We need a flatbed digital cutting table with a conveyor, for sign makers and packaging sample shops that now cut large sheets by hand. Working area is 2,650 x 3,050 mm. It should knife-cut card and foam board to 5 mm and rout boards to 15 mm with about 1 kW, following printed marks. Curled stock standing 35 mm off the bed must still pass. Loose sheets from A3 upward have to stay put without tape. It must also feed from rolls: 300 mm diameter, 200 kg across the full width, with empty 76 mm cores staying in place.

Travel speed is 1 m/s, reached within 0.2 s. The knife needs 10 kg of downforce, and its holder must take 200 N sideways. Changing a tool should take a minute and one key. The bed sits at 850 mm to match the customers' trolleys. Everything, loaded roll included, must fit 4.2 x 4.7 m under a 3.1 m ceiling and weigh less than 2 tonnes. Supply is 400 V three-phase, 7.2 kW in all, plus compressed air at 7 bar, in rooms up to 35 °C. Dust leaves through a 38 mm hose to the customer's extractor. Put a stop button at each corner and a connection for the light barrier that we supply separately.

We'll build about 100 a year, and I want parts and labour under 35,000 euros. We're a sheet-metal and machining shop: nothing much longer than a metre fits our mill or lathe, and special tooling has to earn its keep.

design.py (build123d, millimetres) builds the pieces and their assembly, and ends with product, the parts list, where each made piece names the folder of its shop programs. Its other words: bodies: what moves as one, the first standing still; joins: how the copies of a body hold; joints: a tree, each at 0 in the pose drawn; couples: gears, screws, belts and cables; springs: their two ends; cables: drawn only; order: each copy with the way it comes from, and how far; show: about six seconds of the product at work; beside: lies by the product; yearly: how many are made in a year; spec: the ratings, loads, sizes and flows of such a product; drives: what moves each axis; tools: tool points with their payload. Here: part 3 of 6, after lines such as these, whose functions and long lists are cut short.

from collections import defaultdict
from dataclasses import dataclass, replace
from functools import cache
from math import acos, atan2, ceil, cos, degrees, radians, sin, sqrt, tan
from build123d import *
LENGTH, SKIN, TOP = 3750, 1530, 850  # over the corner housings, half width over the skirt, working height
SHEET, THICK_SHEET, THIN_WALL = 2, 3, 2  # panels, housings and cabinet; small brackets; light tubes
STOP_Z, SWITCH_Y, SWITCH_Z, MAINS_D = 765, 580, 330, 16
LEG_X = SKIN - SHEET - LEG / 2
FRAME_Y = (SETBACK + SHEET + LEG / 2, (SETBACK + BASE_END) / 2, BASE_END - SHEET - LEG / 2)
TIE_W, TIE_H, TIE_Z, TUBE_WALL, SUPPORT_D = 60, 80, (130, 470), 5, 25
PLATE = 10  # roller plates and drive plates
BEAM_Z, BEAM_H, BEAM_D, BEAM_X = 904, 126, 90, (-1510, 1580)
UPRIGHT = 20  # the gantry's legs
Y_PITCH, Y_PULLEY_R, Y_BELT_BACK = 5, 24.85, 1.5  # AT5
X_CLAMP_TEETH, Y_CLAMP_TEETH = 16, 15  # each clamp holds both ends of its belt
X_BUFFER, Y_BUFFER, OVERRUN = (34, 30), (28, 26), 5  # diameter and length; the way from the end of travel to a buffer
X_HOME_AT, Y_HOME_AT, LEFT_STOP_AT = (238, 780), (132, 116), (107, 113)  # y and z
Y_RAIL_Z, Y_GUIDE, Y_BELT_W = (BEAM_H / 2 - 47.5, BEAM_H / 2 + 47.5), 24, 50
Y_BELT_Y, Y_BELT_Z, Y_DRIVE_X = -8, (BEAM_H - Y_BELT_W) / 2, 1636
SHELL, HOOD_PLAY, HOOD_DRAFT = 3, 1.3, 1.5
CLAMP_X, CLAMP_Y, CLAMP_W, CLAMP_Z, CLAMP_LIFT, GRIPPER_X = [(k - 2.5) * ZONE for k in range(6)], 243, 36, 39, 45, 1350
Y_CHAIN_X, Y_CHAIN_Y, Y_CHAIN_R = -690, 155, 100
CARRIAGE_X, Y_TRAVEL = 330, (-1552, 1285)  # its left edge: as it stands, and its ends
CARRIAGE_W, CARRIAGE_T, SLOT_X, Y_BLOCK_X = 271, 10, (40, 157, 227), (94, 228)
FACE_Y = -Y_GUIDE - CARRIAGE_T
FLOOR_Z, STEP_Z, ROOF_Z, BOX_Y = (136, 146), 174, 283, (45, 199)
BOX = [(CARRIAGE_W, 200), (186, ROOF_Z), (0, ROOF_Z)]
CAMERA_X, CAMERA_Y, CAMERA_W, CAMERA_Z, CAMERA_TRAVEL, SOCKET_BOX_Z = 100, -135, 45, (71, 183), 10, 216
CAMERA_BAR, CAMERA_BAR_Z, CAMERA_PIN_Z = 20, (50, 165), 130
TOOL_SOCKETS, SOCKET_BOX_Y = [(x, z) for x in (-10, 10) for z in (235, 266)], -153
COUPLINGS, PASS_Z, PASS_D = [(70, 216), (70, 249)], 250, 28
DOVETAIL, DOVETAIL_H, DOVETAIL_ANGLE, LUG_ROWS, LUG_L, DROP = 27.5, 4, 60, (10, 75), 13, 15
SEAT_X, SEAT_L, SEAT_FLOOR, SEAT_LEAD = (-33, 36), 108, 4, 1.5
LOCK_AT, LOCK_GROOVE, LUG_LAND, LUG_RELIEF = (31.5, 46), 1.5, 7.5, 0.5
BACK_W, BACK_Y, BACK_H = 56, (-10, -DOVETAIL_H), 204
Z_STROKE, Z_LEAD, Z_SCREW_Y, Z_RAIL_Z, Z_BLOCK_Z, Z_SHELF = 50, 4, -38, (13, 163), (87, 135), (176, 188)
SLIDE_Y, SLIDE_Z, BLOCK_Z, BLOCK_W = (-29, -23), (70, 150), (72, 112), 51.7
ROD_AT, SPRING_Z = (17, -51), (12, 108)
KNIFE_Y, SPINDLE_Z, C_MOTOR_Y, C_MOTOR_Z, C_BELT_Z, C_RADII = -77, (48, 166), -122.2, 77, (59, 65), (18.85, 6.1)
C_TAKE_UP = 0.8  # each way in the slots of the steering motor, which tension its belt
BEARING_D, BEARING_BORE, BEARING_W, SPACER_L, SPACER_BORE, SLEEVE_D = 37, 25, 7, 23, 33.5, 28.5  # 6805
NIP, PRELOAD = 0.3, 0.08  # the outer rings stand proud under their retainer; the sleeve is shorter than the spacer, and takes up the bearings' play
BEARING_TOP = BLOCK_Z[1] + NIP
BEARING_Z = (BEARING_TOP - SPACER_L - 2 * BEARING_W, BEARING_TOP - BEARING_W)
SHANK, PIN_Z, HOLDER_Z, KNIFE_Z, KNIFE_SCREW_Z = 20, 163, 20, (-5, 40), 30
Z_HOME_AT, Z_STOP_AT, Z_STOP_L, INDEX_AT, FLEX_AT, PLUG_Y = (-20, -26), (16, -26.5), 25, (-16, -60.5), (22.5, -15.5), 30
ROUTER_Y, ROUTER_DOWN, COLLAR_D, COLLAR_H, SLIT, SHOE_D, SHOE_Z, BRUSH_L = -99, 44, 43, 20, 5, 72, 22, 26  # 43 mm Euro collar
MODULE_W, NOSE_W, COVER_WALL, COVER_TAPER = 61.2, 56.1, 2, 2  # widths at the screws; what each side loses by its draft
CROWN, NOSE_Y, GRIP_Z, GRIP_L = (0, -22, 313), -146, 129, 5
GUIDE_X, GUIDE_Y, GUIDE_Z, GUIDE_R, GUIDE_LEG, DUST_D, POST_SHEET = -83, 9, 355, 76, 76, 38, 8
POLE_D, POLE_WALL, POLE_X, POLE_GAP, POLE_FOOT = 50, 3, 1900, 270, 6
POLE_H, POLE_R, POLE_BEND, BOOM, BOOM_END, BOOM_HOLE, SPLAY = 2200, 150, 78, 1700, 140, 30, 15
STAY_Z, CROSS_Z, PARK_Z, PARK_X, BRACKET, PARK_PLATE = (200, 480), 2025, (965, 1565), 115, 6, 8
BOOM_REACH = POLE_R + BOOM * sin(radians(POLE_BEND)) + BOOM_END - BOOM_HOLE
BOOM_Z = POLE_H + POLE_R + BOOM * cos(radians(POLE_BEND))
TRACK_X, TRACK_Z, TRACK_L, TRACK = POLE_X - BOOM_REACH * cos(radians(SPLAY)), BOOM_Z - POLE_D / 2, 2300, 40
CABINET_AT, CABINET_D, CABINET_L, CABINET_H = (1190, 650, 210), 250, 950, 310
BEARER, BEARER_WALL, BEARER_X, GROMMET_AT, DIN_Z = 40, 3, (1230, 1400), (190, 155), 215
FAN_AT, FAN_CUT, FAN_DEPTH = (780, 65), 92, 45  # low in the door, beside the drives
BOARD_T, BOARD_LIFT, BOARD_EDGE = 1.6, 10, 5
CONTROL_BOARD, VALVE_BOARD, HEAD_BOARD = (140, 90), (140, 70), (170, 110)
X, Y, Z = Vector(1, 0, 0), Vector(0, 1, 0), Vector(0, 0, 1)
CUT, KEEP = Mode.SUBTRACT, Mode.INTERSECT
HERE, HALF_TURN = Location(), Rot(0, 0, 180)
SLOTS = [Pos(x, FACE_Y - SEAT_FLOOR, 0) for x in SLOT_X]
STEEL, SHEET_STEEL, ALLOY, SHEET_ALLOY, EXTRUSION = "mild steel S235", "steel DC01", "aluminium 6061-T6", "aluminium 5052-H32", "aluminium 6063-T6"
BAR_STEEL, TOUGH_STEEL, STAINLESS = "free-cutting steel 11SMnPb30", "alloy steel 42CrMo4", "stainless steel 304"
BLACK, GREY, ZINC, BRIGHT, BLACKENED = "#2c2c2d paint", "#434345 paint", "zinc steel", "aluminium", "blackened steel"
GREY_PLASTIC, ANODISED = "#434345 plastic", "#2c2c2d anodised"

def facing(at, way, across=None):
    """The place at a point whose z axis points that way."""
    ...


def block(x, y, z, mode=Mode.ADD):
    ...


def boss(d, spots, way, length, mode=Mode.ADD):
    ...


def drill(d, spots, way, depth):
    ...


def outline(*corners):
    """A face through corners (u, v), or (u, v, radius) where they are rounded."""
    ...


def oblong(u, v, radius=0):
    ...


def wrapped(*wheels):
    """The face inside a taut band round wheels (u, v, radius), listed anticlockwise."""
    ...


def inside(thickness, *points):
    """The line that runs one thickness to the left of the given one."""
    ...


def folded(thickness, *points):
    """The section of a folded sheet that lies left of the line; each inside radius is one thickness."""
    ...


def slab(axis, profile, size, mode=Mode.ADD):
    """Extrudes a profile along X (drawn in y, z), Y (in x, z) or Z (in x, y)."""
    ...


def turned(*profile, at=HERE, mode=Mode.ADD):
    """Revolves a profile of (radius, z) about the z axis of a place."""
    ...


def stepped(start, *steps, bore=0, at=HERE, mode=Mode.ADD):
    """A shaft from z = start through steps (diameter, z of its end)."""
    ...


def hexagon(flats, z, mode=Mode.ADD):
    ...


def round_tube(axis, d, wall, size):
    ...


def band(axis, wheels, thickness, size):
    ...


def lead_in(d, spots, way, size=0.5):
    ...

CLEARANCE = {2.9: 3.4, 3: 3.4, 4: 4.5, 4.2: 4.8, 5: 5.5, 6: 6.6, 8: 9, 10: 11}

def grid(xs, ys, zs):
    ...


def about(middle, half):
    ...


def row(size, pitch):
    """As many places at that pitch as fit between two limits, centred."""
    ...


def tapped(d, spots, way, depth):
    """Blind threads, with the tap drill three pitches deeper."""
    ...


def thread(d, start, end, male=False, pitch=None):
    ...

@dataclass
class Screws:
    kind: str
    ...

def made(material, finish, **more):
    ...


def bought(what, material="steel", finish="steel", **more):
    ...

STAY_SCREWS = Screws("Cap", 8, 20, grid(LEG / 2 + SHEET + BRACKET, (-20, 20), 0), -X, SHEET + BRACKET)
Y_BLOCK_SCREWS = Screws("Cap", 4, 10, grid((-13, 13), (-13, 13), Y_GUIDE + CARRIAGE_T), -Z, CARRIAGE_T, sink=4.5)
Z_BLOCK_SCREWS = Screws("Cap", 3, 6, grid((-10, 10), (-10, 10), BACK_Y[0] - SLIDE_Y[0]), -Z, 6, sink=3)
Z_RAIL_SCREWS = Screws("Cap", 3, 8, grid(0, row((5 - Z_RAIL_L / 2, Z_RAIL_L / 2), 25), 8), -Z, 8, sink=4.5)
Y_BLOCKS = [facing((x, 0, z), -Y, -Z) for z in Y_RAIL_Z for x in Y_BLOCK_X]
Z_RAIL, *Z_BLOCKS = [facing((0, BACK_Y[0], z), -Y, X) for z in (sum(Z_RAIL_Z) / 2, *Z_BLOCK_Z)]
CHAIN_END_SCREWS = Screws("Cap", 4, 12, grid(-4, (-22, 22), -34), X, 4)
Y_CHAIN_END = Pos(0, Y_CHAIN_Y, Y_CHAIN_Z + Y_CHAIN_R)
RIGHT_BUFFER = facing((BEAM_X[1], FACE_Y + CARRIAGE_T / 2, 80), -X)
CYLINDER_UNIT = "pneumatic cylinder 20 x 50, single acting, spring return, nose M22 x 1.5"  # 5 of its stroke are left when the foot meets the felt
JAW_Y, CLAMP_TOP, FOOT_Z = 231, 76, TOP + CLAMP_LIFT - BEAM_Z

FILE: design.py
@bought(CYLINDER_UNIT, "aluminium", BRIGHT, grams=130, threads=[thread(22, (0, 0, 0), (0, 0, -16), male=True, pitch=1.5)])
def make_clamp_cylinder():
    with BuildPart() as part:
        stepped(-16, (22, 0), (27, 78), (10, 84))
        boss(10, [(-14, 0, 86)], X, 28)  # push-in tee
        stepped(-16, (8.1, 10), (20.1, 70), mode=CUT)
    return part.part


@bought(CYLINDER_UNIT, threads=[thread(8, (0, 0, 4), (0, 0, 14), male=True)])
def make_clamp_rod():
    with BuildPart() as part:
        stepped(4, (8, 108), (20, 70 + CLAMP_Z - FOOT_Z))
    return part.part


@bought("rubber pressure foot 28 with bush M8", "rubber", "black rubber", threads=[thread(8, (0, 0, 12), (0, 0, 2.5))])
def make_clamp_foot():
    with BuildPart() as part:
        turned((0, 0), (14, 0), (14, 6), (8, 12), (4, 12), (4, 2.5), (0, 2.5))
    return part.part


# ======== Carriage

SEAT_SCREWS = Screws("Flat", 4, 12, grid(0, 0, (36, 62, 98)), Y, SEAT_FLOOR)
CLAW_Y = LUG_RELIEF - DOVETAIL_H
LOCK_SCREW = Screws("Cap", 4, 10, grid(LOCK_AT[0], CLAW_Y + LOCK_GROOVE - 10, LOCK_AT[1]), Y)
Y_CLAMP, Y_CLAMP_L = Pos(sum(Y_BLOCK_X) / 2, Y_BELT_Y, BEAM_H / 2), Y_CLAMP_TEETH * Y_PITCH
Y_CLAMP_SCREWS = Screws("Cap", 4, 25, grid((-20, 20), FACE_Y - Y_BELT_Y, (-30, 30)), Y, Y_BELT_Y - FACE_Y, sink=7)
FLOOR_SCREWS = Screws("Cap", 4, 16, grid(row((0, CARRIAGE_W), 55), FACE_Y, sum(FLOOR_Z) / 2), Y, CARRIAGE_T, sink=4.5)
BOX_SCREWS = [Screws("Button", 4, 10, grid(x, (65, 179), sum(FLOOR_Z) / 2), way, SHEET) for x, way in ((0, X), (CARRIAGE_W, -X))]
STEP_SCREWS = [Screws("Button", 4, 10, grid(x, (-5, 30), sum(FLOOR_Z) / 2), way, SHEET) for x, way in ((0, X), (CARRIAGE_W, -X))]
SOCKET_Z = STEP_Z - SHEET  # the flange lies under the ledge
SOCKET = Pos(0, PLUG_Y, SOCKET_Z)
SOCKET_SCREWS = Screws("Button", 3, 8, grid((-23.5, 23.5), 0, SHEET), -Z, SHEET)  # D-sub 25, IEC 60807-3
LEFT_BUFFER = facing((UPRIGHT - SKIN - Y_TRAVEL[0] + OVERRUN + Y_BUFFER[1], *LEFT_STOP_AT), -X)  # fully pressed, it leaves the blocks on their rails
BUFFER_NOTCH_X, BUFFER_NOTCH_H = BEAM_X[1] - Y_BUFFER[1] - OVERRUN - Y_TRAVEL[1], 40  # where the right buffer meets the plate
BUFFER_BLOCK_SCREWS = Screws("Flat", 6, 20, grid((9, 27), 0, FLOOR_Z[1] - LEFT_STOP_AT[1]), -Z, PLATE)
CAMERA = Pos(CAMERA_X, 0, 0)
CAMERA_SCREWS = Screws("Cap", 4, 12, grid(0, FACE_Y - 4, (92, 157)), Y, 4)
CAMERA_PIN = Screws("Tapping", 2.9, 9.5, grid(-CAMERA_BAR / 2 - 7, CAMERA_Y, CAMERA_PIN_Z), X)
*TOOL_PLUGS, ROUTER_PLUG = [facing((x, SOCKET_BOX_Y, z), -Y, X) for x, z in TOOL_SOCKETS]
SOCKET_BOX_SCREWS = [Screws("Tapping", 2.9, 9.5, grid(side * CAMERA_W / 2, -65, CAMERA_Z[1] - 9), X * -side, SHELL) for side in (-1, 1)]
PLUNGERS = [facing((CAMERA_W / 2, CAMERA_Y, z), X) for z in (85, 145)]  # press the camera's slide against its guide
HEAD_BOARD_AT = Pos(CARRIAGE_W / 2, 130, FLOOR_Z[1])


def board_holes(size):
    return grid((0, *about(0, size[0] / 2 - BOARD_EDGE)), about(0, size[1] / 2 - BOARD_EDGE), 0)


def board_screws(size):
    return Screws("Cap", 3, 6, board_holes(size), -Z)


@made(ALLOY, BRIGHT)
def make_carriage_plate():
    with BuildPart() as part:
        slab(Y, oblong((0, CARRIAGE_W), (-6, STEP_Z), 3), (FACE_Y, -Y_GUIDE))
        slab(Y, oblong(about(CARRIAGE_W, CARRIAGE_W - BUFFER_NOTCH_X), about(RIGHT_BUFFER.position.Z, BUFFER_NOTCH_H / 2), 6.5), (FACE_Y, -Y_GUIDE), CUT)
        Y_BLOCK_SCREWS.moved(*Y_BLOCKS).clear()
        Y_CLAMP_SCREWS.moved(Y_CLAMP).clear()
        FLOOR_SCREWS.clear()
        SEAT_SCREWS.moved(*SLOTS).tap(CARRIAGE_T)
        CAMERA_SCREWS.moved(CAMERA).tap(CARRIAGE_T)
    return part.part


@made(ALLOY, BRIGHT)
def make_belt_block():
    with BuildPart() as part:
        slab(Y, oblong(Y_CLAMP_L, 72, 3), (-Y_GUIDE - Y_BELT_Y, -Y_BELT_BACK))
        Y_CLAMP_SCREWS.clear()
    return part.part


@bought("belt clamp plate 50 AT5, 75 long, tapped M4", "aluminium", BRIGHT, threads=Y_CLAMP_SCREWS.threads(6.5))
def make_y_belt_clamp():
    with BuildPart() as part:
        block(Y_CLAMP_L, (0, 6.5), 70)
        with GridLocations(Y_PITCH, 0, Y_CLAMP_TEETH, 1):
            Box(0.54 * Y_PITCH, 0.48 * Y_PITCH, Y_BELT_W + 1, mode=CUT)
        Y_CLAMP_SCREWS.tap(6.5)
    return part.part


@made(ALLOY, BRIGHT)
def make_carriage_floor():
    with BuildPart() as part:
        slab(Z, oblong((SHEET, CARRIAGE_W - SHEET), (-Y_GUIDE, BOX_Y[1]), 1), FLOOR_Z)
        for screws in (FLOOR_SCREWS, *BOX_SCREWS, *STEP_SCREWS):
            screws.tap()
        BOND_SCREW.moved(CARRIAGE_EARTH).tap(PLATE)
        drill(3, [HEAD_BOARD_AT.position + spot for spot in board_holes(HEAD_BOARD)], -Z, PLATE)  # M3
        BUFFER_BLOCK_SCREWS.moved(Pos(LEFT_BUFFER.position)).clear()
    return part.part


@made(ALLOY, ANODISED)
def make_buffer_block():
    """Hangs under the carriage's floor, behind the beam, and carries the left buffer."""
    with BuildPart() as part:
        slab(Y, oblong((0, 36), (-11, FLOOR_Z[0] - LEFT_STOP_AT[1]), 1), 20)
        tapped(6, [(0, 0, 0)], X, 11)
        BUFFER_BLOCK_SCREWS.tap()
    return part.part


@made(SHEET_ALLOY, BLACK)
def make_carriage_housing():
    with BuildPart() as part:
        slab(Y, folded(SHEET, (CARRIAGE_W, FLOOR_Z[0] - 2), *BOX, (0, FLOOR_Z[0] - 2)), BOX_Y)
        for screws in BOX_SCREWS:
            screws.clear()
        slab(X, oblong(about(Y_CHAIN_Y, 32), about(Y_CHAIN_END.position.Z, 12), 5), (0, SHEET), CUT)
        CHAIN_END_SCREWS.moved(Pos(SHEET, 0, 0) * Y_CHAIN_END).clear()
        drill(12.5, [(0, y, z) for y, z in COUPLINGS], X, SHEET)
    return part.part


def housing_wall():
    corners = inside(SHEET, (CARRIAGE_W, FLOOR_Z[1]), *BOX, (0, FLOOR_Z[1]))
    slab(Y, outline(*[(*p, SHEET + 1) for p in corners]), (0, SHEET))


@made(SHEET_ALLOY, BLACK)
def make_housing_front():
    with BuildPart() as part:
        housing_wall()
        slab(Y, oblong((25, CARRIAGE_W - 25), (FLOOR_Z[0], STEP_Z - 4), 4), (0, SHEET), CUT)  # cable ways
        drill(PASS_D, [(CAMERA_X, 0, PASS_Z)], Y, SHEET)
    return part.part


@made(SHEET_ALLOY, BLACK)
def make_housing_back():
    with BuildPart() as part:
        housing_wall()
    return part.part


@made(SHEET_ALLOY, BLACK)
def make_socket_ledge():
    with BuildPart() as part:
        slab(Y, folded(SHEET, (CARRIAGE_W, FLOOR_Z[0] - 2), (CARRIAGE_W, STEP_Z), (0, STEP_Z), (0, FLOOR_Z[0] - 2)), (0.5 - Y_GUIDE, BOX_Y[0] - 0.5))
        for screws in STEP_SCREWS:
            screws.clear()
        with Locations(*[slot * SOCKET for slot in SLOTS]):
            Box(42, 11.4, 2 * SHEET, mode=CUT)  # D-sub 25, IEC 60807-3
        drill(3.2, SOCKET_SCREWS.moved(*[slot * SOCKET for slot in SLOTS]).mouths(), Z, SHEET)
    return part.part


@bought("D-sub 25 socket, 5 A a contact, with M3 clinch nuts", "PBT-GF30", ZINC, threads=SOCKET_SCREWS.threads(5))
def make_module_socket():
    with BuildPart() as part:
        slab(Z, oblong(53, 12.5, 1), (-1, 0))
        slab(Z, outline((-19.2, -4, 2), (19.2, -4, 2), (17.8, 4, 2), (-17.8, 4, 2)), (0, 6.2))
        slab(Z, oblong(40, 10.7, 2), (-5.5, 0))
        boss(5.5, SOCKET_SCREWS.mouths(), -Z, 5)
        SOCKET_SCREWS.tap(5)
    return part.part


@bought("quick air coupling, bulkhead M12 x 1", "brass", "chrome", grams=70, threads=[thread(12, (0, 0, 0), (0, 0, -12), male=True, pitch=1)])
def make_air_coupling():
    with BuildPart() as part:
        stepped(-12, (12, 0), (20, 16), (26, 34), (23, 42))
        hexagon(22, (0, 10))
        Hole(6 / 2)
    return part.part


@bought("ISO4035 M12x1", finish=ZINC)
def make_coupling_nut():
    with BuildPart() as part:
        hexagon(18, (0, 6))
        Hole(12 / 2)
    return part.part


def dovetail():
    narrow = DOVETAIL - DOVETAIL_H / tan(radians(DOVETAIL_ANGLE))
    return outline((-DOVETAIL, 0), (-narrow, -DOVETAIL_H), (narrow, -DOVETAIL_H), (DOVETAIL, 0))


@made(ALLOY, BRIGHT)
def make_dovetail_seat():
    """The module enters above the four claws, whose slopes centre it, and drops behind them onto the stop.
    Its lock screw stands in the groove and jacks the right lugs up their flanks, which drives the left lugs home."""
    free, claw = DOVETAIL + SEAT_LEAD, DOVETAIL - 2
    with BuildPart() as part:
        block(SEAT_X, (0, SEAT_FLOOR), (0, SEAT_L))
        for side, edge in zip((-1, 1), SEAT_X):
            claws = [p for z in LUG_ROWS for p in ((side * free, z - 5, 3.5), (side * claw, z - 1), (side * claw, z + LUG_L - 5), (side * free, z + LUG_L + 1, 3.5))]
            slab(Y, outline((edge, 0), (side * free, 0), *claws, (side * free, SEAT_L), (edge, SEAT_L)), (CLAW_Y, 0))
        slab(Z, dovetail(), (0, SEAT_L), CUT)
        block(16, (CLAW_Y, 0), (0, LUG_ROWS[0]))
        block((free, SEAT_X[1]), (CLAW_Y, CLAW_Y + LOCK_GROOVE), about(LOCK_AT[1], 2.05), CUT)
        SEAT_SCREWS.clear()
    return part.part


# ======== Camera unit

@made("PA12", BLACK)
def make_camera_housing():
    low, high = CAMERA_Z
    with BuildPart() as part:
        slab(Z, outline((-CAMERA_W / 2, FACE_Y), (-CAMERA_W / 2, -166, 4), (CAMERA_W / 2, -166, 4), (CAMERA_W / 2, FACE_Y)), CAMERA_Z)
        for y in ((-163, CAMERA_Y - 14), (CAMERA_Y + 14, FACE_Y - 4)):
            block(CAMERA_W - 2 * SHELL, y, (low, high - 5), CUT)
        block(CAMERA_W - 2 * SHELL, (-90, -40), (low, high), CUT)
        block(CAMERA_BAR + 0.5, about(CAMERA_Y, CAMERA_BAR / 2 + 0.25), (low, high - 7), CUT)
        drill(8.4, [(0, CAMERA_Y, high)], -Z, 8)
        for spot in CAMERA_SCREWS.spots:
            slab(Y, oblong(22, about(spot.Z, 11), 2), (-166, -165), CUT)
        drill(13, [(0, -166, CAMERA_PIN_Z)], Y, 1)
        drill(8, CAMERA_SCREWS.spots, -Y, 130)  # for the driver
        for screws in (CAMERA_SCREWS, *SOCKET_BOX_SCREWS):
            screws.clear()
        drill(7, CAMERA_PIN.spots, -X, 10)
        CAMERA_PIN.tap(8)
        drill(5, [place.position for place in PLUNGERS], -X, CAMERA_W / 2)
    return part.part

@made("PA12", BLACK)
def make_socket_box():
    """Carries the sockets for powered tools, and holds the camera's knob down."""
    neck = CAMERA_Z[1]
    with BuildPart() as part:
        slab(X, outline((SOCKET_BOX_Y, SOCKET_BOX_Z, 2), (-95, SOCKET_BOX_Z, 4), (-95, neck), (FACE_Y, neck), (FACE_Y, SOCKET_BOX_Z, 4), (BOX_Y[0] - 1, SOCKET_BOX_Z),
                        (BOX_Y[0] - 1, ROOF_Z), (SOCKET_BOX_Y, ROOF_Z, 4)), CAMERA_W)
        block(CAMERA_W - 2 * SHELL - 0.4, (-89.7, -40.3), (neck - 16, neck))
        block(CAMERA_W - 2 * SHELL, (SOCKET_BOX_Y + SHELL + 1, BOX_Y[0]), (SOCKET_BOX_Z + SHELL, ROOF_Z - SHELL), CUT)
        block(22, (-86, -44), (neck - 16, ROOF_Z - SHELL), CUT)
        drill(12.5, [(x, SOCKET_BOX_Y, z) for x, z in TOOL_SOCKETS], Y, SHELL + 1)
        for screws in SOCKET_BOX_SCREWS:
            screws.tap(9)
    return part.part


@bought("panel socket M12 x 1, 4 poles", "brass", "chrome", threads=[thread(12, (0, 0, 0), (0, 0, -10), male=True, pitch=1)])
def make_tool_socket():
    with BuildPart() as part:
        stepped(-10, (12, 0), (13, 10))
        hexagon(14, (0, 3))
        drill(9, [(0, 0, 10)], -Z, 7)
    return part.part


@bought("panel socket M12 x 1, S-coded, 630 V 12 A, two poles and earth", "brass", "chrome",
        threads=[thread(12, (0, 0, 0), (0, 0, -10), male=True, pitch=1), thread(12, (0, 0, 12), (0, 0, 4), pitch=1)])
def make_router_socket():
    """Coded so that no 24 V tool goes into it."""
    with BuildPart() as part:
        stepped(-10, (12, 0), (15, 12))
        hexagon(16, (0, 3))
        drill(12, [(0, 0, 12)], -Z, 8)
    return part.part


@bought("angled plug M12 x 1, S-coded, with cord grip", "PA6", "black plastic", threads=[thread(12, (0, 0, 12), (0, 0, 5), male=True, pitch=1)])
def make_router_plug():
    with BuildPart() as part:
        stepped(5, (12, 12), (18, 42))
        boss(15, [(0, 0, 32)], Y, 34)
    return part.part


@bought("slotted ring M12 x 1 of a panel socket", "brass", "chrome", threads=[thread(12, (0, 0, 0), (0, 0, 4), pitch=1)])
def make_socket_ring():
    with BuildPart() as part:
        stepped(0, (17, 4), bore=12)
        block(17, 2, (3, 4), CUT)
    return part.part


@made(ALLOY, BRIGHT, threads=[thread(8, (0, 0, CAMERA_BAR_Z[1]), (0, 0, CAMERA_BAR_Z[1] - 34))])
def make_camera_slide():
    with BuildPart() as part:
        block(CAMERA_BAR, CAMERA_BAR, CAMERA_BAR_Z)
        slab(X, wrapped(*[(0, z, 1.7) for z in about(CAMERA_PIN_Z, CAMERA_TRAVEL - 0.25)]), (-CAMERA_BAR / 2, 3 - CAMERA_BAR / 2), CUT)  # ends the travel
        tapped(8, [(0, 0, CAMERA_BAR_Z[1])], -Z, 34)
        tapped(6, [(0, 0, CAMERA_BAR_Z[0])], Z, 12)
    return part.part


@bought("INSERT M4x8", "brass", "brass")
def make_plunger_insert():
    with BuildPart() as part:
        stepped(-8, (5, 0), bore=4)
    return part.part


@bought("spring plunger M4 x 12 with hexagon socket, 20 N", threads=[thread(4, (0, 0, 0), (0, 0, -12), male=True)])
def make_slide_plunger():
    reach = (CAMERA_W - CAMERA_BAR) / 2
    with BuildPart() as part:
        turned((0, -reach), (0.5, -reach), (1.2, -12), (2, -12), (2, 0), (0, 0))  # its ball is pushed in by 0.3
        hexagon(2, (-2, 0), CUT)
    return part.part


KNOB = [(0, -39), (3.2, -39), (4, -38.2), (4, 0), (16, 0), (20, 4), (20, 28.5), (16, 32.5), (0, 32.5)]
KNOB_GROOVES, GROOVE_D, GROOVE_W = (9, 21), 34, 3


@made(ALLOY, ANODISED, threads=[thread(8, (0, 0, -7), (0, 0, -39), male=True)])
def make_camera_knob():
    """Shut in between the housing's roof and the socket box, with 0.5 of play, so that it drives the camera both ways."""
    with BuildPart() as part:
        turned(*KNOB)
        for z in KNOB_GROOVES:
            stepped(z, (CAMERA_W, z + GROOVE_W), bore=GROOVE_D, mode=CUT)
    return part.part


@bought("Ethernet camera, powered over its cable, 4 W, with LED ring and class 2 laser pointer, stud M6", "aluminium", "black paint", grams=110, threads=[thread(6, (0, 0, 0), (0, 0, 10), male=True)])
def make_camera():
    with BuildPart() as part:
        slab(Z, oblong(34, 34, 3), (-44, 0))
        for z in range(-44, 0, 10):
            slab(Z, oblong(40, 40, 4), (z, z + 4))
        stepped(-50, (22, 0), (6, 10))
        boss(6, [(0, -15, -44)], -Z, 4)
    return part.part


# ======== The Z unit that both modules share

Z_UNIT = "ball screw drive 8 x 4 with thrust bearing, DC motor 24 V 60 W and encoder"
Z_SHELF_SCREWS = Screws("Cap", 4, 12, grid((-15, 15), BACK_Y[1], sum(Z_SHELF) / 2), -Y, 6)
FOOT_SCREWS = Screws("Flat", 3, 12, grid((-12, 17), BACK_Y[1], 5.5), -Y, 6)
PLUG_SCREWS = Screws("Cap", 3, 12, grid((-14, 14), BACK_Y[0], 196), Y, 6)
Z_MOTOR_SCREWS = Screws("Cap", 3, 16, grid((-11, 11), 0, Z_SHELF[0] - Z_SHELF[1]), Z, Z_SHELF[1] - Z_SHELF[0])
NUT_SCREWS = Screws("Cap", 3, 30, grid((-11.5, 11.5), 0, BLOCK_Z[0] - BLOCK_Z[1]), Z, BLOCK_Z[1] - BLOCK_Z[0], sink=14)
SLIDE_SCREWS = Screws("Cap", 4, 12, grid((-19, 19), SLIDE_Y[1], (81.5, 102)), -Y, 6)
REAR_COVER_SCREWS = [Screws("Button", 3, 8, grid(side * MODULE_W / 2, -42, sum(Z_SHELF) / 2), X * -side, COVER_WALL + 0.2) for side in (-1, 1)]
COVER_TIE, TIE_L = Vector(0, -8, 264), 55
TIE_SCREWS = [Screws("Button", 3, 8, [COVER_TIE + X * side * (TIE_L / 2 + COVER_WALL + 0.1)], X * -side, COVER_WALL + 0.1) for side in (-1, 1)]
Z_MOTOR, Z_NUT = Pos(0, Z_SCREW_Y, Z_SHELF[1]), Pos(0, Z_SCREW_Y, BLOCK_Z[1])
NEXT_SLOT = Pos(SLOT_X[1] - SLOT_X[2], 0, 0)
POST_SCREWS = Screws("Cap", 5, 14, grid(GUIDE_X, BACK_Y[0] - POST_SHEET, (140, 190)), Y, POST_SHEET)


def back_plate(slots, down=0):
    for slot in slots:
        for z in LUG_ROWS:
            slab(Z, slot * dovetail(), (z, z + LUG_L))
    Z_RAIL_SCREWS.moved(Z_RAIL).tap(10)
    LOCK_SCREW.moved(slots[-1]).tap(10)
    drill(7.5, SLIDE_SCREWS.moved(Pos(0, 0, -down)).spots, Y, -SLIDE_Y[1])  # lets the slide's screws and their driver through
    for screws in (Z_SHELF_SCREWS, FOOT_SCREWS, PLUG_SCREWS):
        screws.clear()


def relieve_lugs(slot):
    """The lugs stand on the seat's floor only at the far left; with the lock screw slack, the rest sinks free of the flanks."""
    block((slot.position.X - DOVETAIL + LUG_LAND, BACK_W), (-LUG_RELIEF, 0), (0, SEAT_L), CUT)


def module_back():
    half, (low, high) = BACK_W / 2, about(LOCK_AT[1], 6)
    with BuildPart() as part:
        slab(Y, outline((-half, 0, 2), (half, 0, 2), (half, low, 4.5), (SEAT_X[1], low, 3), (SEAT_X[1], high, 3), (half, high, 4.5), (half, BACK_H, 2), (-half, BACK_H, 2)), BACK_Y)
        back_plate([HERE])
    return part.part


@made(ALLOY, BRIGHT)
def make_module_plate():
    with BuildPart() as part:
        add(module_back())
        relieve_lugs(HERE)
    return part.part


def router_back():
    half, left = BACK_W / 2, NEXT_SLOT.position.X - BACK_W / 2
    notch = [(-half, BACK_H, 2), (-half, 158, 7), (-50, 158, 7), (-50, BACK_H, 2)]  # for the rear cover
    with BuildPart() as part:
        slab(Y, outline((left, 0, 2), (half, 0, 2), (half, BACK_H, 2), *notch, (left, BACK_H, 2)), BACK_Y)
        back_plate([HERE, NEXT_SLOT], ROUTER_DOWN)
        POST_SCREWS.tap(6)
    return part.part


@made(ALLOY, BRIGHT)
def make_router_plate():
    with BuildPart() as part:
        add(router_back())
        relieve_lugs(NEXT_SLOT)
    return part.part


@made(ALLOY, BRIGHT)
def make_motor_shelf():
    half, back = MODULE_W / 2 - COVER_WALL - 0.2, BACK_Y[0]
    with BuildPart() as part:
        slab(Z, outline((-half, back), (-half, -54, 7), (half, -54, 7), (half, back)), Z_SHELF)
        slab(Z, wrapped((0, Z_SCREW_Y, 7.05), (0, 0, 7.05)), Z_SHELF, CUT)
        Z_MOTOR_SCREWS.moved(Z_MOTOR).clear()
        drill(4.1, [(*Z_HOME_AT, Z_SHELF[1])], -Z, 12)
        drill(3, [(*Z_STOP_AT, Z_SHELF[1])], -Z, 12)  # M3
        drill(7, [(*FLEX_AT, Z_SHELF[1])], -Z, 12)  # cable way
        for screws in (Z_SHELF_SCREWS, *REAR_COVER_SCREWS):
            screws.tap()
    return part.part


@made(ALLOY, BRIGHT)
def make_spring_foot():
    (x, y), back = ROD_AT, BACK_Y[0]
    with BuildPart() as part:
        slab(Z, outline((-20, back), (-20, -23, 3), (x - 7.5, -23, 6.5), (x - 7.5, y - 7.5, 7), (x + 7.5, y - 7.5, 7), (x + 7.5, back)), (0, SPRING_Z[0]))
        drill(7.98, [(x, y, 0)], Z, SPRING_Z[0])
        lead_in(7.98, [(x, y, SPRING_Z[0])], -Z)
        FOOT_SCREWS.tap()
    return part.part


@made(ALLOY, BRIGHT)
def make_slide_plate():
    with BuildPart() as part:
        slab(Y, oblong(49, SLIDE_Z, 2), SLIDE_Y)
        Z_BLOCK_SCREWS.moved(*Z_BLOCKS).clear()
        SLIDE_SCREWS.clear()
    return part.part


@bought(Z_UNIT, grams=330, threads=Z_MOTOR_SCREWS.threads(6))
def make_z_motor():
    with BuildPart() as part:
        stepped(-3, (14, 0), (30, 82), (26, 96))
        stepped(-3, (8.1, 17), (20.5, 76), mode=CUT)
        Z_MOTOR_SCREWS.tap(6)
    return part.part


@bought(Z_UNIT, grams=130)
def make_z_screw():
    with BuildPart() as part:
        stepped(-150, (8, 18), (20, 75))
    return part.part


@bought(Z_UNIT, threads=NUT_SCREWS.threads(4))
def make_z_nut():
    with BuildPart() as part:
        slab(Z, oblong(30, 16, 5), (0, 4))
        stepped(-16, (14, 0))
        Hole(8.1 / 2)
        NUT_SCREWS.tap(4)
    return part.part


def dowel(d, length):
    turned((0, 0), (0.4 * d, 0), (d / 2, 0.1 * d), (d / 2, length - 0.1 * d), (0.4 * d, length), (0, length))


@bought("ISO2338 8x100")
def make_spring_rod():
    with BuildPart() as part:
        dowel(8, 100)
    return part.part


@bought("ISO2338 6x20")
def make_dowel():
    with BuildPart() as part:
        dowel(6, 20)
    return part.part


@bought("ISO2338 3x10")
def make_tool_pin():
    with BuildPart() as part:
        dowel(3, 10)
    return part.part


KNIFE_SPRING = {"wire": 1.0, "outer": 12, "active_coils": 33, "free_length": 174, "fitted_length": SPRING_Z[1] - SPRING_Z[0]}
ROUTER_SPRING = {"wire": 1.4, "outer": 16, "active_coils": 23, "free_length": 147, "fitted_length": SPRING_Z[1] - SPRING_Z[0] - ROUTER_DOWN}


@made("spring steel", BLACKENED)
def make_knife_spring():
    with BuildPart() as part:
        round_tube(Z, KNIFE_SPRING["outer"], KNIFE_SPRING["wire"], (0, KNIFE_SPRING["fitted_length"]))
    return part.part


@made("spring steel", BLACKENED)
def make_router_spring():
    with BuildPart() as part:
        round_tube(Z, ROUTER_SPRING["outer"], ROUTER_SPRING["wire"], (0, ROUTER_SPRING["fitted_length"]))
    return part.part


@bought("hexagon spacer M3 x 25, male and female", finish=ZINC, threads=[thread(3, (0, 0, 0), (0, 0, -6), male=True)])
def make_z_stop():
    """Ends the slide's way up, 0.3 short of the home sensor."""
    with BuildPart() as part:
        hexagon(5.5, (0, Z_STOP_L))
        stepped(-6, (3, 0))
        drill(3, [(0, 0, Z_STOP_L)], -Z, 7)
    return part.part


@bought("inductive sensor, smooth barrel 4, 24 V, range 1.5 on all metals", finish="chrome", grams=4)
def make_barrel_sensor():
    with BuildPart() as part:
        stepped(0, (4, 42))
    return part.part


@bought("D-sub 25 plug, 5 A a contact, angled, with floating mounting block", "PBT-GF30", "black plastic", grams=25, threads=PLUG_SCREWS.threads(8))
def make_module_plug():
    with BuildPart() as part:
        block(40, (BACK_Y[1], PLUG_Y + 5), (190, 202))
        block(40, about(PLUG_Y, 5), (SOCKET_Z + 0.3, 190))
        block(39, about(PLUG_Y, 4.2), (SOCKET_Z, SOCKET_Z + 6.5), CUT)
        PLUG_SCREWS.tap(8)
    return part.part


def rear_cover_form(wall=0):
    """The tall cover over the Z motor: a crowned top, and a back that slopes out over the plug."""
    half, front, back, low, high, dome = MODULE_W / 2 + 0.25 - wall, wall - 57.5, 48 - wall, 160, 320, 190
    with BuildPart(mode=Mode.PRIVATE) as form:
        slab(X, outline((front, low), (back + 1, low), (back, 200, 20 - wall), (2 - wall, high), (front + COVER_TAPER, high)), 2 * half + 2)
        slab(Y, outline((-half, low), (half, low), (half - COVER_TAPER, high), (COVER_TAPER - half, high)), 200, KEEP)
        fillet([edge for edge in form.edges() if abs(edge.center().X) > 1 and low + 1 < edge.center().Z < high - 1], 8 - wall)
        with Locations(Vector(CROWN) - Z * dome):
            Sphere(dome - wall, rotation=(0, 90, 0), mode=KEEP)
        fillet(form.faces().filter_by(GeomType.SPHERE).edges(), 5 - wall)
    return form.part


def rear_cover_moulding():
    with BuildPart(mode=Mode.PRIVATE) as moulding:
        add(rear_cover_form())
        add(rear_cover_form(COVER_WALL), mode=CUT)
        slab(X, outline((-60, 150), (50, 150), (50, 188), (0, 188, 3), (-4, 168), (-60, 168)), MODULE_W + 4, CUT)
    return moulding.part


@made("ABS", GREY_PLASTIC)
def make_rear_cover():
    with BuildPart() as part:
        add(rear_cover_moulding())
        for screws in (*REAR_COVER_SCREWS, *TIE_SCREWS):
            screws.clear(beyond=1)
    return part.part


@bought(f"hexagon spacer M3 x {TIE_L}, female at both ends", finish=ZINC, threads=[thread(3, Z * side * TIE_L / 2, Z * side * (TIE_L / 2 - 8)) for side in (-1, 1)])
def make_cover_tie():
    """Steadies the tall cover's side walls."""
    with BuildPart() as part:
        hexagon(5.5, TIE_L)
        for side in (-1, 1):
            drill(3, [Z * side * TIE_L / 2], Z * -side, 8)
    return part.part


def moving_block(spring):
    """What the ball nut, the spring and the slide plate need in either module's block."""
    drill(14.25, [Z_NUT.position], -Z, 40)
    lead_in(14.25, [Z_NUT.position], -Z)
    NUT_SCREWS.moved(Z_NUT).clear()
    drill(9, [(*ROD_AT, BLOCK_Z[0])], Z, 40)
    drill(spring["outer"] + 1, [(*ROD_AT, BLOCK_Z[0])], Z, SPRING_Z[1] - BLOCK_Z[0])
    SLIDE_SCREWS.tap()


# ======== Tangential module: the steered knife

C_UNIT = "DC motor 24 V 60 W with encoder"
KNIFE, C_MOTOR = Pos(0, KNIFE_Y, 0), Pos(0, C_MOTOR_Y, C_MOTOR_Z)
C_MOTOR_SCREWS = Screws("Cap", 3, 8, grid((-11, 11), 0, BLOCK_Z[0] - C_MOTOR_Z), Z, C_MOTOR_Z - BLOCK_Z[0])
C_SLOTS = [(0, 12.1), *[(spot.X, CLEARANCE[C_MOTOR_SCREWS.d]) for spot in C_MOTOR_SCREWS.spots]]  # x and width, for the motor's pilot and its screws
RETAINER_SCREWS = Screws("Cap", 3, 8, [Vector(17, 16, SHEET), Vector(-17, -16, SHEET)], -Z, SHEET)
FRONT_COVER_SCREWS = [Screws("Button", 3, 8, grid(side * NOSE_W / 2, -100, (77, 107)), X * -side, (NOSE_W - BLOCK_W) / 2) for side in (-1, 1)]
INDEX_SCREW = Screws("Cap", 3, 8, grid(-BEARING_BORE / 2 - 8, 0, 68.3), X)  # locks the pulley; its head is the index flag
PINION_SCREW = Screws("Set", 3, 4, grid(0, -6.5, 68.5), Y)
KNIFE_SCREW = Screws("Set", 4, 6, grid(-8.5, 0, KNIFE_SCREW_Z), X)
LOCK_NUT_Z = (C_BELT_Z[0] - 10, C_BELT_Z[0] - 1)
NUT_THREAD, RING_THREAD, RING_D = (SPINDLE_Z[0], 59), (SPINDLE_Z[1], 155), 28  # M25 x 1.5, M28 x 1
COLLAR_Z = SPINDLE_Z[1] + 3
RING_Z, RING_OUTSIDE, RING_BORE = (157, COLLAR_Z + 4), 33, 21


def take_up_slot(x, width):
    return wrapped(*[(x, y, width / 2) for y in about(C_MOTOR_Y, C_TAKE_UP)])


@made(ALLOY, BRIGHT)
def make_spindle_block():
    """The motor is drawn away from the spindle until the belt is taut, and then screwed tight."""
    half, top = BLOCK_W / 2, (0, KNIFE_Y, BLOCK_Z[1])
    side = [(half, SLIDE_Y[0]), (half, -104), (half - 0.7, -141, 14)]  # the nose follows the cover's draft
    with BuildPart() as part:
        slab(Z, outline(*side, *[(-x, *rest) for x, *rest in side[::-1]]), BLOCK_Z)
        moving_block(KNIFE_SPRING)
        drill(BEARING_D, [top], -Z, BLOCK_Z[1] - BEARING_Z[0])
        drill(BEARING_D - 3, [top], -Z, 40)
        lead_in(BEARING_D, [top], -Z)
        slab(Z, take_up_slot(0, 31), (C_MOTOR_Z, BLOCK_Z[1]), CUT)
        for slot in C_SLOTS:
            slab(Z, take_up_slot(*slot), (BLOCK_Z[0], C_MOTOR_Z), CUT)
        drill(4.1, [(*INDEX_AT, BLOCK_Z[0])], Z, 40)
        for screws in (RETAINER_SCREWS.moved(Pos(top)), *FRONT_COVER_SCREWS):
            screws.tap()
    return part.part


@bought("BEARING 6805")
def make_bearing_outer():
    with BuildPart() as part:
        stepped(0, (BEARING_D, BEARING_W), bore=29)
        for z, way in ((0, Z), (BEARING_W, -Z)):
            drill(33.2, [(0, 0, z)], way, 0.3)  # shields
    return part.part


@bought("BEARING 6805")
def make_bearing_inner():
    with BuildPart() as part:
        stepped(0, (28.8, BEARING_W), bore=BEARING_BORE)
    return part.part


@made(ALLOY, BRIGHT)
def make_bearing_spacer():
    with BuildPart() as part:
        stepped(0, (BEARING_D - 0.1, SPACER_L), bore=SPACER_BORE)
    return part.part


@made(ALLOY, BRIGHT)
def make_spindle_sleeve():
    """Between the inner rings, so that the lock nut's force passes the balls by."""
    with BuildPart() as part:
        stepped(0, (SLEEVE_D, SPACER_L - PRELOAD), bore=BEARING_BORE + 0.1)
    return part.part


@made(STAINLESS, "stainless steel")
def make_bearing_retainer():
    (x, y, _), _ = RETAINER_SCREWS.spots
    with BuildPart() as part:
        slab(Z, wrapped((-x, -y, 4.5), (0, 0, 20.5), (x, y, 4.5), (0, 0, 20.5)), (0, SHEET))
        Hole(34 / 2)
        RETAINER_SCREWS.clear()
    return part.part


SPINDLE = [(11.5, SPINDLE_Z[0]), (12.5, SPINDLE_Z[0] + 1), (12.5, BEARING_Z[0] - 2), (12.505, BEARING_Z[0]), (12.505, BEARING_TOP), (RING_D / 2, BEARING_TOP),
           (RING_D / 2, SPINDLE_Z[1] - 0.7), (RING_D / 2 - 0.7, SPINDLE_Z[1])]  # bearing seats 25 k5


@made(TOUGH_STEEL, BLACKENED, threads=[thread(RING_D, (0, 0, RING_THREAD[0]), (0, 0, RING_THREAD[1]), male=True, pitch=1),
                                       thread(BEARING_BORE, (0, 0, NUT_THREAD[0]), (0, 0, NUT_THREAD[1]), male=True, pitch=1.5)])
def make_knife_spindle():
    with BuildPart() as part:
        turned((SHANK / 2, SPINDLE_Z[0]), *SPINDLE, (SHANK / 2, SPINDLE_Z[1]))
        lead_in(SHANK, [(0, 0, SPINDLE_Z[1])], -Z)
        block((0, RING_D), 3.04, (PIN_Z - 2, SPINDLE_Z[1]), CUT)  # slot for the tool's pin
    return part.part


@bought("lock nut KMK5, M25 x 1.5, with locking insert", finish=BLACKENED, threads=[thread(25, Z * LOCK_NUT_Z[0], Z * LOCK_NUT_Z[1], pitch=1.5)])
def make_lock_nut():
    with BuildPart() as part:
        round_tube(Z, 38, 6.5, LOCK_NUT_Z)
        with Locations(Z * LOCK_NUT_Z[0]), PolarLocations(19, 4):
            Box(4, 5, 20, mode=CUT)
    return part.part


def fine_teeth(radius, count):
    with Locations((0, 0, sum(C_BELT_Z) / 2)), PolarLocations(radius, count):
        Box(1.5, 1.1, 6.6, mode=CUT)


@bought("timing pulley GT2, 60 teeth, bore 25", "aluminium", BRIGHT, threads=replace(INDEX_SCREW, grip=2.5).threads(5.5))
def make_spindle_pulley():
    with BuildPart() as part:
        stepped(C_BELT_Z[0] - 1, (2 * C_RADII[0], C_BELT_Z[1] + 0.5), (36, 71.5), (28.5, BEARING_Z[0]), bore=BEARING_BORE + 0.04)
        fine_teeth(C_RADII[0], 60)
        INDEX_SCREW.tap(10)
    return part.part


@bought("timing pulley GT2, 20 teeth, bore 5", "aluminium", BRIGHT, threads=PINION_SCREW.threads(4))
def make_motor_pulley():
    with BuildPart() as part:
        stepped(C_BELT_Z[0] - 2, (15, C_BELT_Z[0] - 0.5), (2 * C_RADII[1], C_BELT_Z[1] + 0.5), (15, 71.5), bore=5.02)
        fine_teeth(C_RADII[1], 20)
        PINION_SCREW.moved(Pos(0, -2, 0)).tap(8)
    return part.part


@bought("toothed belt GT2 174 x 6", "rubber", "black rubber")
def make_c_belt():
    with BuildPart() as part:
        band(Z, ((0, KNIFE_Y, C_RADII[0]), (0, C_MOTOR_Y, C_RADII[1])), 0.7, C_BELT_Z)
    return part.part


@bought(C_UNIT, grams=190, threads=C_MOTOR_SCREWS.threads(5))
def make_c_motor():
    with BuildPart() as part:
        stepped(-2, (12, 0), (30, 58), (26, 70))
        stepped(-2, (5.1, 7), (20.5, 52), mode=CUT)
        C_MOTOR_SCREWS.tap(5)
    return part.part


@bought(C_UNIT, grams=60)
def make_c_rotor():
    with BuildPart() as part:
        stepped(-20, (5, 8), (20, 51))
    return part.part


HOLDER = [(SHANK / 2 - 1, HOLDER_Z), (SHANK / 2 - 0.02, HOLDER_Z + 1), (SHANK / 2 - 0.02, SPINDLE_Z[1]), (12.5, SPINDLE_Z[1]), (12.5, COLLAR_Z)]


@made("aluminium 7075-T6", ANODISED)
def make_tool_holder():
    with BuildPart() as part:
        turned((0, HOLDER_Z), *HOLDER, (0, COLLAR_Z))
        drill(6.02, [(0, 0, HOLDER_Z)], Z, KNIFE_Z[1] - HOLDER_Z)
        drill(5.8, [(0, 0, KNIFE_Z[1])], Z, 2)
        drill(2.98, [(SHANK / 2, 0, PIN_Z)], -X, SHANK)
        KNIFE_SCREW.moved(Pos(-2, 0, 0)).tap(10)
    return part.part


@made(ALLOY, ANODISED, threads=[thread(RING_D, (0, 0, RING_Z[0]), (0, 0, SPINDLE_Z[1]), pitch=1)])
def make_tool_ring():
    with BuildPart() as part:
        stepped(RING_Z[0], (RING_OUTSIDE, RING_Z[1]), bore=RING_BORE)
        chamfer(part.edges().filter_by(GeomType.CIRCLE).sort_by(SortBy.RADIUS)[-2:], 0.5)
        drill(RING_D, [(0, 0, RING_Z[0])], Z, COLLAR_Z - RING_Z[0])
    return part.part


@bought("carbide tangential knife, single edge, shank 6 with flat")
def make_knife():
    tip, top = KNIFE_Z
    with BuildPart() as part:
        slab(X, outline((0, tip), (2.8, tip), (2.8, 14), (-2.8, 14), (-2.8, tip + 8)), 1)
        slab(X, outline((0, tip), (2.8, tip), (2.8, tip + 10)), 1, CUT)
        chamfer(part.edges().filter_by(lambda edge: abs(edge.center().Y + 1.4) < 0.01), 0.48)  # the cutting edge
        stepped(14, (6, top))
        block((-3, -2.5), 6, about(KNIFE_SCREW_Z, 5), CUT)
    return part.part


def front_cover_form(wall=0):
    """Open behind and below; outside it has a finger grip."""
    half, front, back, low, high = NOSE_W / 2 - 0.8 - wall, NOSE_Y + wall, -24, 54 - 3 * wall, 163 - wall
    with BuildPart(mode=Mode.PRIVATE) as form:
        slab(X, outline((front, low), (back, low - COVER_TAPER), (back, high + COVER_TAPER), (front, high, 18 - wall)), NOSE_W + 10)
        slab(Z, outline((-half, front), (half, front), (half + COVER_TAPER, back), (-half - COVER_TAPER, back)), 400, KEEP)
        fillet([edge for edge in form.edges() if abs(edge.center().X) > 1 and edge.center().Z > low + 1 and edge.center().Y < back - 1], 8 - wall)
        if not wall:
            extrude(Plane.XZ.offset(-front) * oblong(20, about(GRIP_Z, 1.5), 1.2), GRIP_L, taper=3)
    return form.part


def front_cover_moulding():
    with BuildPart(mode=Mode.PRIVATE) as moulding:
        add(front_cover_form())
        add(front_cover_form(COVER_WALL), mode=CUT)
        slab(Z, wrapped((0, KNIFE_Y, 18), (0, -20, 23.5)), (155, 170), CUT)
    return moulding.part


@made("ABS", GREY_PLASTIC)
def make_front_cover():
    with BuildPart() as part:
        add(front_cover_moulding())
        for screws in FRONT_COVER_SCREWS:
            screws.clear(beyond=1)
    return part.part


# ======== Router module

ROUTER_UNIT = "router motor 230 V 1050 W, 25000 rpm, collar 43, collet 6"
ROUTER = Pos(0, ROUTER_Y, BLOCK_Z[0])
PINCH_SCREW = Screws("Cap", 5, 25, grid(-13, ROUTER_Y - 39, BLOCK_Z[0] + COLLAR_H / 2), X, 15.5)
SHOE_SCREWS = Screws("Cap", 4, 12, grid((-27.5, 27.5), 0, -4), Z, 4)
SPIGOT = Pos(0, 0, -27) * Rot(0, 90, 0)


def router_block():
    front, step = ROUTER_Y - 31, BLOCK_Z[0] + COLLAR_H
    half = [(33, SLIDE_Y[0]), (33, ROUTER_Y - 14, 12), (13, front, 5), (13, front - 15, 2)]
    with BuildPart() as part:
        slab(Z, outline(*half, *[(-x, *rest) for x, *rest in half[::-1]]), BLOCK_Z)
        block(70, (front - 15, ROUTER_Y + 37.5), (step, BLOCK_Z[1]), CUT)
        moving_block(ROUTER_SPRING)
        drill(COLLAR_D, [ROUTER.position], Z, COLLAR_H)
        SHOE_SCREWS.moved(ROUTER).tap()
    return part.part


@made(ALLOY, ANODISED)
def make_router_clamp():
    with BuildPart() as part:
        add(router_block())
        block(SLIT, (ROUTER_Y - 50, ROUTER_Y), BLOCK_Z, CUT)  # the pinch screw closes it
        PINCH_SCREW.clear()
        PINCH_SCREW.tap(11)
    return part.part


@bought(ROUTER_UNIT, "PA6-GF30", "#a8623c plastic", grams=1250)
def make_router_motor():
    with BuildPart() as part:
        turned((0, 0), (COLLAR_D / 2, 0), (COLLAR_D / 2, COLLAR_H), (28, COLLAR_H), (36.5, 45, 10), (36.5, 195, 10), (31, 222, 8), (0, 222))
        with Locations((0, 0, 180)), PolarLocations(36.5, 12, 15):
            Box(4, 4, 22, mode=CUT)  # air slots
        block(14, (-39, -30), (110, 140))  # slide switch
        stepped(0, (17.2, 50), (41, 160), mode=CUT)
    return part.part


@bought(ROUTER_UNIT, grams=450, threads=[thread(16, (0, 0, -20), (0, 0, -31), male=True, pitch=1.5)])
def make_router_spindle():
    with BuildPart() as part:
        stepped(-31, (16, -18), (17, 51), (40, 159))
        drill(10, [(0, 0, -31)], Z, 20)
    return part.part


@bought("spring collet 6 with clamp nut M16 x 1.5", finish=BLACKENED, threads=[thread(16, (0, 0, -23), (0, 0, -33), pitch=1.5)])
def make_collet():
    with BuildPart() as part:
        hexagon(21, (-40, -23))
        drill(16, [(0, 0, -23)], -Z, 10)
        stepped(-33, (10, -15))
        Hole(6 / 2)
        block(10, 0.6, (-40, -18), CUT)
    return part.part


@bought("carbide router bit 6 x 60, two flutes")
def make_router_bit():
    with BuildPart() as part:
        stepped(-76, (6, -16))
        for side in (-1, 1):
            block((0, side * 3), (side * 0.8, side * 3), (-76, -54), CUT)
    return part.part


@made("PA12", BLACK)
def make_dust_shoe():
    with BuildPart() as part:
        stepped(SHOE_Z - BLOCK_Z[0], (SHOE_D, 0))
        stepped(0, (DUST_D, 70), at=SPIGOT)  # for a 38 mm hose
        stepped(SHOE_Z - BLOCK_Z[0], (SHOE_D - 2 * SHELL, -4), (28, 0), mode=CUT)
        stepped(0, (DUST_D - 5, 70), at=SPIGOT, mode=CUT)
        SHOE_SCREWS.clear()
    return part.part


@bought("ring brush 72, nylon bristles 26", "PA6", "black plastic", grams=12)
def make_brush():
    with BuildPart() as part:
        round_tube(Z, SHOE_D, SHELL, (-BRUSH_L, 0))  # level with the bit's tip, so that it lies on the stock in every cut
        with Locations((0, 0, -BRUSH_L)), PolarLocations(SHOE_D / 2, 24):
            Box(10, 1.5, 2 * (BRUSH_L - 5), mode=CUT)
    return part.part


@made(STEEL, BLACK)
def make_hose_post():
    with BuildPart() as part:
        slab(Y, oblong(about(GUIDE_X, 15), (128, GUIDE_Z + GUIDE_R + 40), 4), (BACK_Y[0] - POST_SHEET, BACK_Y[0]))
        POST_SCREWS.clear()
    return part.part


@made(STEEL, BLACK)
def make_hose_guide():
    """Turns the dust hose upward, clear of the head."""
    with BuildPart() as part:
        with BuildLine(Plane.XZ):
            FilletPolyline((0, GUIDE_R + GUIDE_LEG), (0, 0), (GUIDE_R + GUIDE_LEG, 0), radius=GUIDE_R)
        with BuildSketch(Plane.XY.offset(GUIDE_R + GUIDE_LEG)):
            Circle(DUST_D / 2)
            Circle(DUST_D / 2 - THIN_WALL, mode=CUT)
        sweep()
    return part.part


# ======== Hose support

SADDLE_CLAMP_SCREWS = Screws("Cap", 6, 12, grid((-42, 42), POLE_D / 2 - 4, 0), Y, 4)
TRACK_SCREWS = Screws("Cap", 8, 60, grid(0, about(0, POLE_GAP / 2 + BOOM_REACH * sin(radians(SPLAY))), POLE_D), -Z, POLE_D)
TRACK_STOPS = Screws("Cap", 8, 25, grid(0, about(0, TRACK_L / 2 - 15), 0), -Z)
TRACK_ROOF = 11
POLES_ACROSS = [Pos(0, y, 0) * Rot(0, 0, 90) for y in about(0, POLE_GAP / 2)]
PARKED = Pos(PARK_X, POLE_D / 2 - SEAT_FLOOR, -SEAT_L / 2)


@made(STEEL, BLACK)
def make_pole():
    with BuildPart() as part:
        with BuildLine(Plane.XZ):
            knee = POLE_H + POLE_R * tan(radians(POLE_BEND / 2))
            FilletPolyline((0, POLE_FOOT), (0, knee), ((knee - BOOM_Z) * tan(radians(POLE_BEND)), BOOM_Z), (-BOOM_HOLE - BOOM_REACH, BOOM_Z), radius=POLE_R)
        with BuildSketch(Plane.XY.offset(POLE_FOOT)):
            Circle(POLE_D / 2)
            Circle(POLE_D / 2 - POLE_WALL, mode=CUT)
        sweep()
        drill(CLEARANCE[8], [(-BOOM_REACH, 0, TRACK_Z - 1)], Z, POLE_D + 2)
    return part.part


@bought("spacer sleeve 8.4 x 12 x 42", finish=ZINC)
def make_pole_sleeve():
    """Keeps the track's screw from crushing the tube."""
    with BuildPart() as part:
        stepped(-21, (12, 21), bore=8.4)
    return part.part


@made(STEEL, BLACK)
def make_pole_foot():
    with BuildPart() as part:
        stepped(0, (140, POLE_FOOT), bore=14)
    return part.part


@made(STEEL, BLACK)
def make_pole_stay():
    """Ties both poles to the middle leg."""
    near, far, wide = SKIN - POLE_X, -POLE_D / 2, POLE_GAP / 2 + 60
    with BuildPart() as part:
        slab(Y, folded(BRACKET, (near, 20), (near, -35), (far, -35), (far, 20)), 2 * wide)
        slab(Z, outline((near, -40), (near + 30, -40), (far - 30, -wide), (far, -wide), (far, wide), (far - 30, wide), (near + 30, 40), (near, 40)), 80, KEEP)
        STAY_SCREWS.moved(Pos(LEG_X - POLE_X, 0, 0)).clear()
        SADDLE_CLAMP_SCREWS.moved(*POLES_ACROSS).tap(BRACKET)
    return part.part


@made(STEEL, BLACK)
def make_cross_plate():
    with BuildPart() as part:
        slab(X, oblong(POLE_GAP + 120, 90, 6), (-POLE_D / 2 - BRACKET, -POLE_D / 2))
        SADDLE_CLAMP_SCREWS.moved(*POLES_ACROSS).tap(BRACKET)
    return part.part


@made(STEEL, BLACK)
def make_parking_plate():
    with BuildPart() as part:
        slab(Y, oblong((-55, PARK_X + 45), SEAT_L + 4, 6), (POLE_D / 2, POLE_D / 2 + PARK_PLATE))
        SADDLE_CLAMP_SCREWS.tap(PARK_PLATE)
        SEAT_SCREWS.moved(PARKED).tap(PARK_PLATE)
    return part.part


@bought("pipe saddle clip 50, DIN 1593", finish=ZINC)
def make_saddle_clamp():
    r = POLE_D / 2
    with BuildPart() as part:
        slab(Z, wrapped((0, 0, r + 3), (0, r, r + 3)), 30)
        block(108, (r - 4, r), 30)
        slab(Z, wrapped((0, 0, r), (0, r, r)), 30, CUT)
        block(108, (r - 1, 3 * r), 30, CUT)  # the gap that lets it squeeze
        SADDLE_CLAMP_SCREWS.clear()
    return part.part


def track_section():
    half = [(TRACK / 2, 0, 2), (TRACK / 2, -TRACK, 2), (6, -TRACK, 1), (6, 5 - TRACK, 1), (14, 5 - TRACK, 0.5), (14, -TRACK_ROOF, 0.5)]
    return outline(*half, *[(-x, z, r) for x, z, r in half[::-1]])


@made(EXTRUSION, ANODISED)
def make_hose_track():
    with BuildPart() as part:
        slab(Y, track_section(), TRACK_L)
        TRACK_SCREWS.tap(TRACK_ROOF)
        TRACK_STOPS.tap(TRACK_ROOF)
    return part.part


@bought("C-track trolley with hose ring 60", "PA6", "black plastic")
def make_hose_hanger():
    with BuildPart() as part:
        block(10, 80, (-62, -16))
        boss(23, grid(-13.5, (-25, 25), 16.5 - TRACK), X, 27)
        boss(76, [(-5, 0, -95)], X, 10)
        drill(60, [(-5, 0, -95)], X, 10)
    return part.part


@bought("hose cuff 38 for the dust extractor", "PVC", "black plastic")
def make_hose_cuff():
    with BuildPart() as part:
        stepped(0, (54, 60), (48, 100), bore=DUST_D)
    return part.part


# ======== Cabinet and electrics

WALL = facing((SHEET, 0, 0), X, Y)  # the cabinet's back wall: x along the table, y up, z out of it
CABINET_SCREWS = Screws("Cap", 8, 12, grid([x - CABINET_AT[0] for x in BEARER_X], (40, CABINET_L - 40), SHEET), -Z, SHEET)
DOOR_SCREWS = Screws("Button", 4, 8, grid(CABINET_D + SHEET, 15, (-110, 110)), -X, SHEET)
CABINET_ENDS = [Pos(0, 0, CABINET_H / 2), Pos(0, CABINET_L, CABINET_H / 2) * Rot(180, 0, 0)]
DIN_SCREWS = Screws("Button", 4, 6, grid((38, 515), DIN_Z, 1), -Z, 1)
DRIVE_SCREWS = Screws("Cap", 4, 8, grid(0, (-82, 82), 3), -Z, 3)
FILTER_SCREWS = Screws("Cap", 4, 8, grid((-68, 68), 0, 3), -Z, 3)
AIR_SCREWS = Screws("Cap", 4, 8, grid((-52, 52), 0, 3), -Z, 3)
EARTH_SCREW = Screws("Cap", 5, 10, grid(0, 0, 1), -Z, 1 + SHEET)

CABINET_EARTH, PANEL_EARTH = Pos(45, 140), facing((SKIN - SHEET, SWITCH_Y, SWITCH_Z + 70), -X, Z)
BOND_SCREW = replace(EARTH_SCREW, grip=1)  # into a thread; each lug lies on a bare spot
FRAME_EARTH = facing((1320, FRAME_Y[0] + TIE_W / 2, TIE_Z[0]), Y, -X)
GANTRY_EARTH, CARRIAGE_EARTH = facing((BEAM_X[1] + PLATE, 105, 40), X, Y), Pos(25, 100, FLOOR_Z[1])
AIR_SET = facing((75, 0, 0), -Y, X)
FAN = facing((CABINET_D + SHEET, *FAN_AT), X, Y)
CABINET_BOARDS = {"Control board": (Pos(840, 230, 0), CONTROL_BOARD), "Valve board": (Pos(840, 90, 0), VALVE_BOARD)}
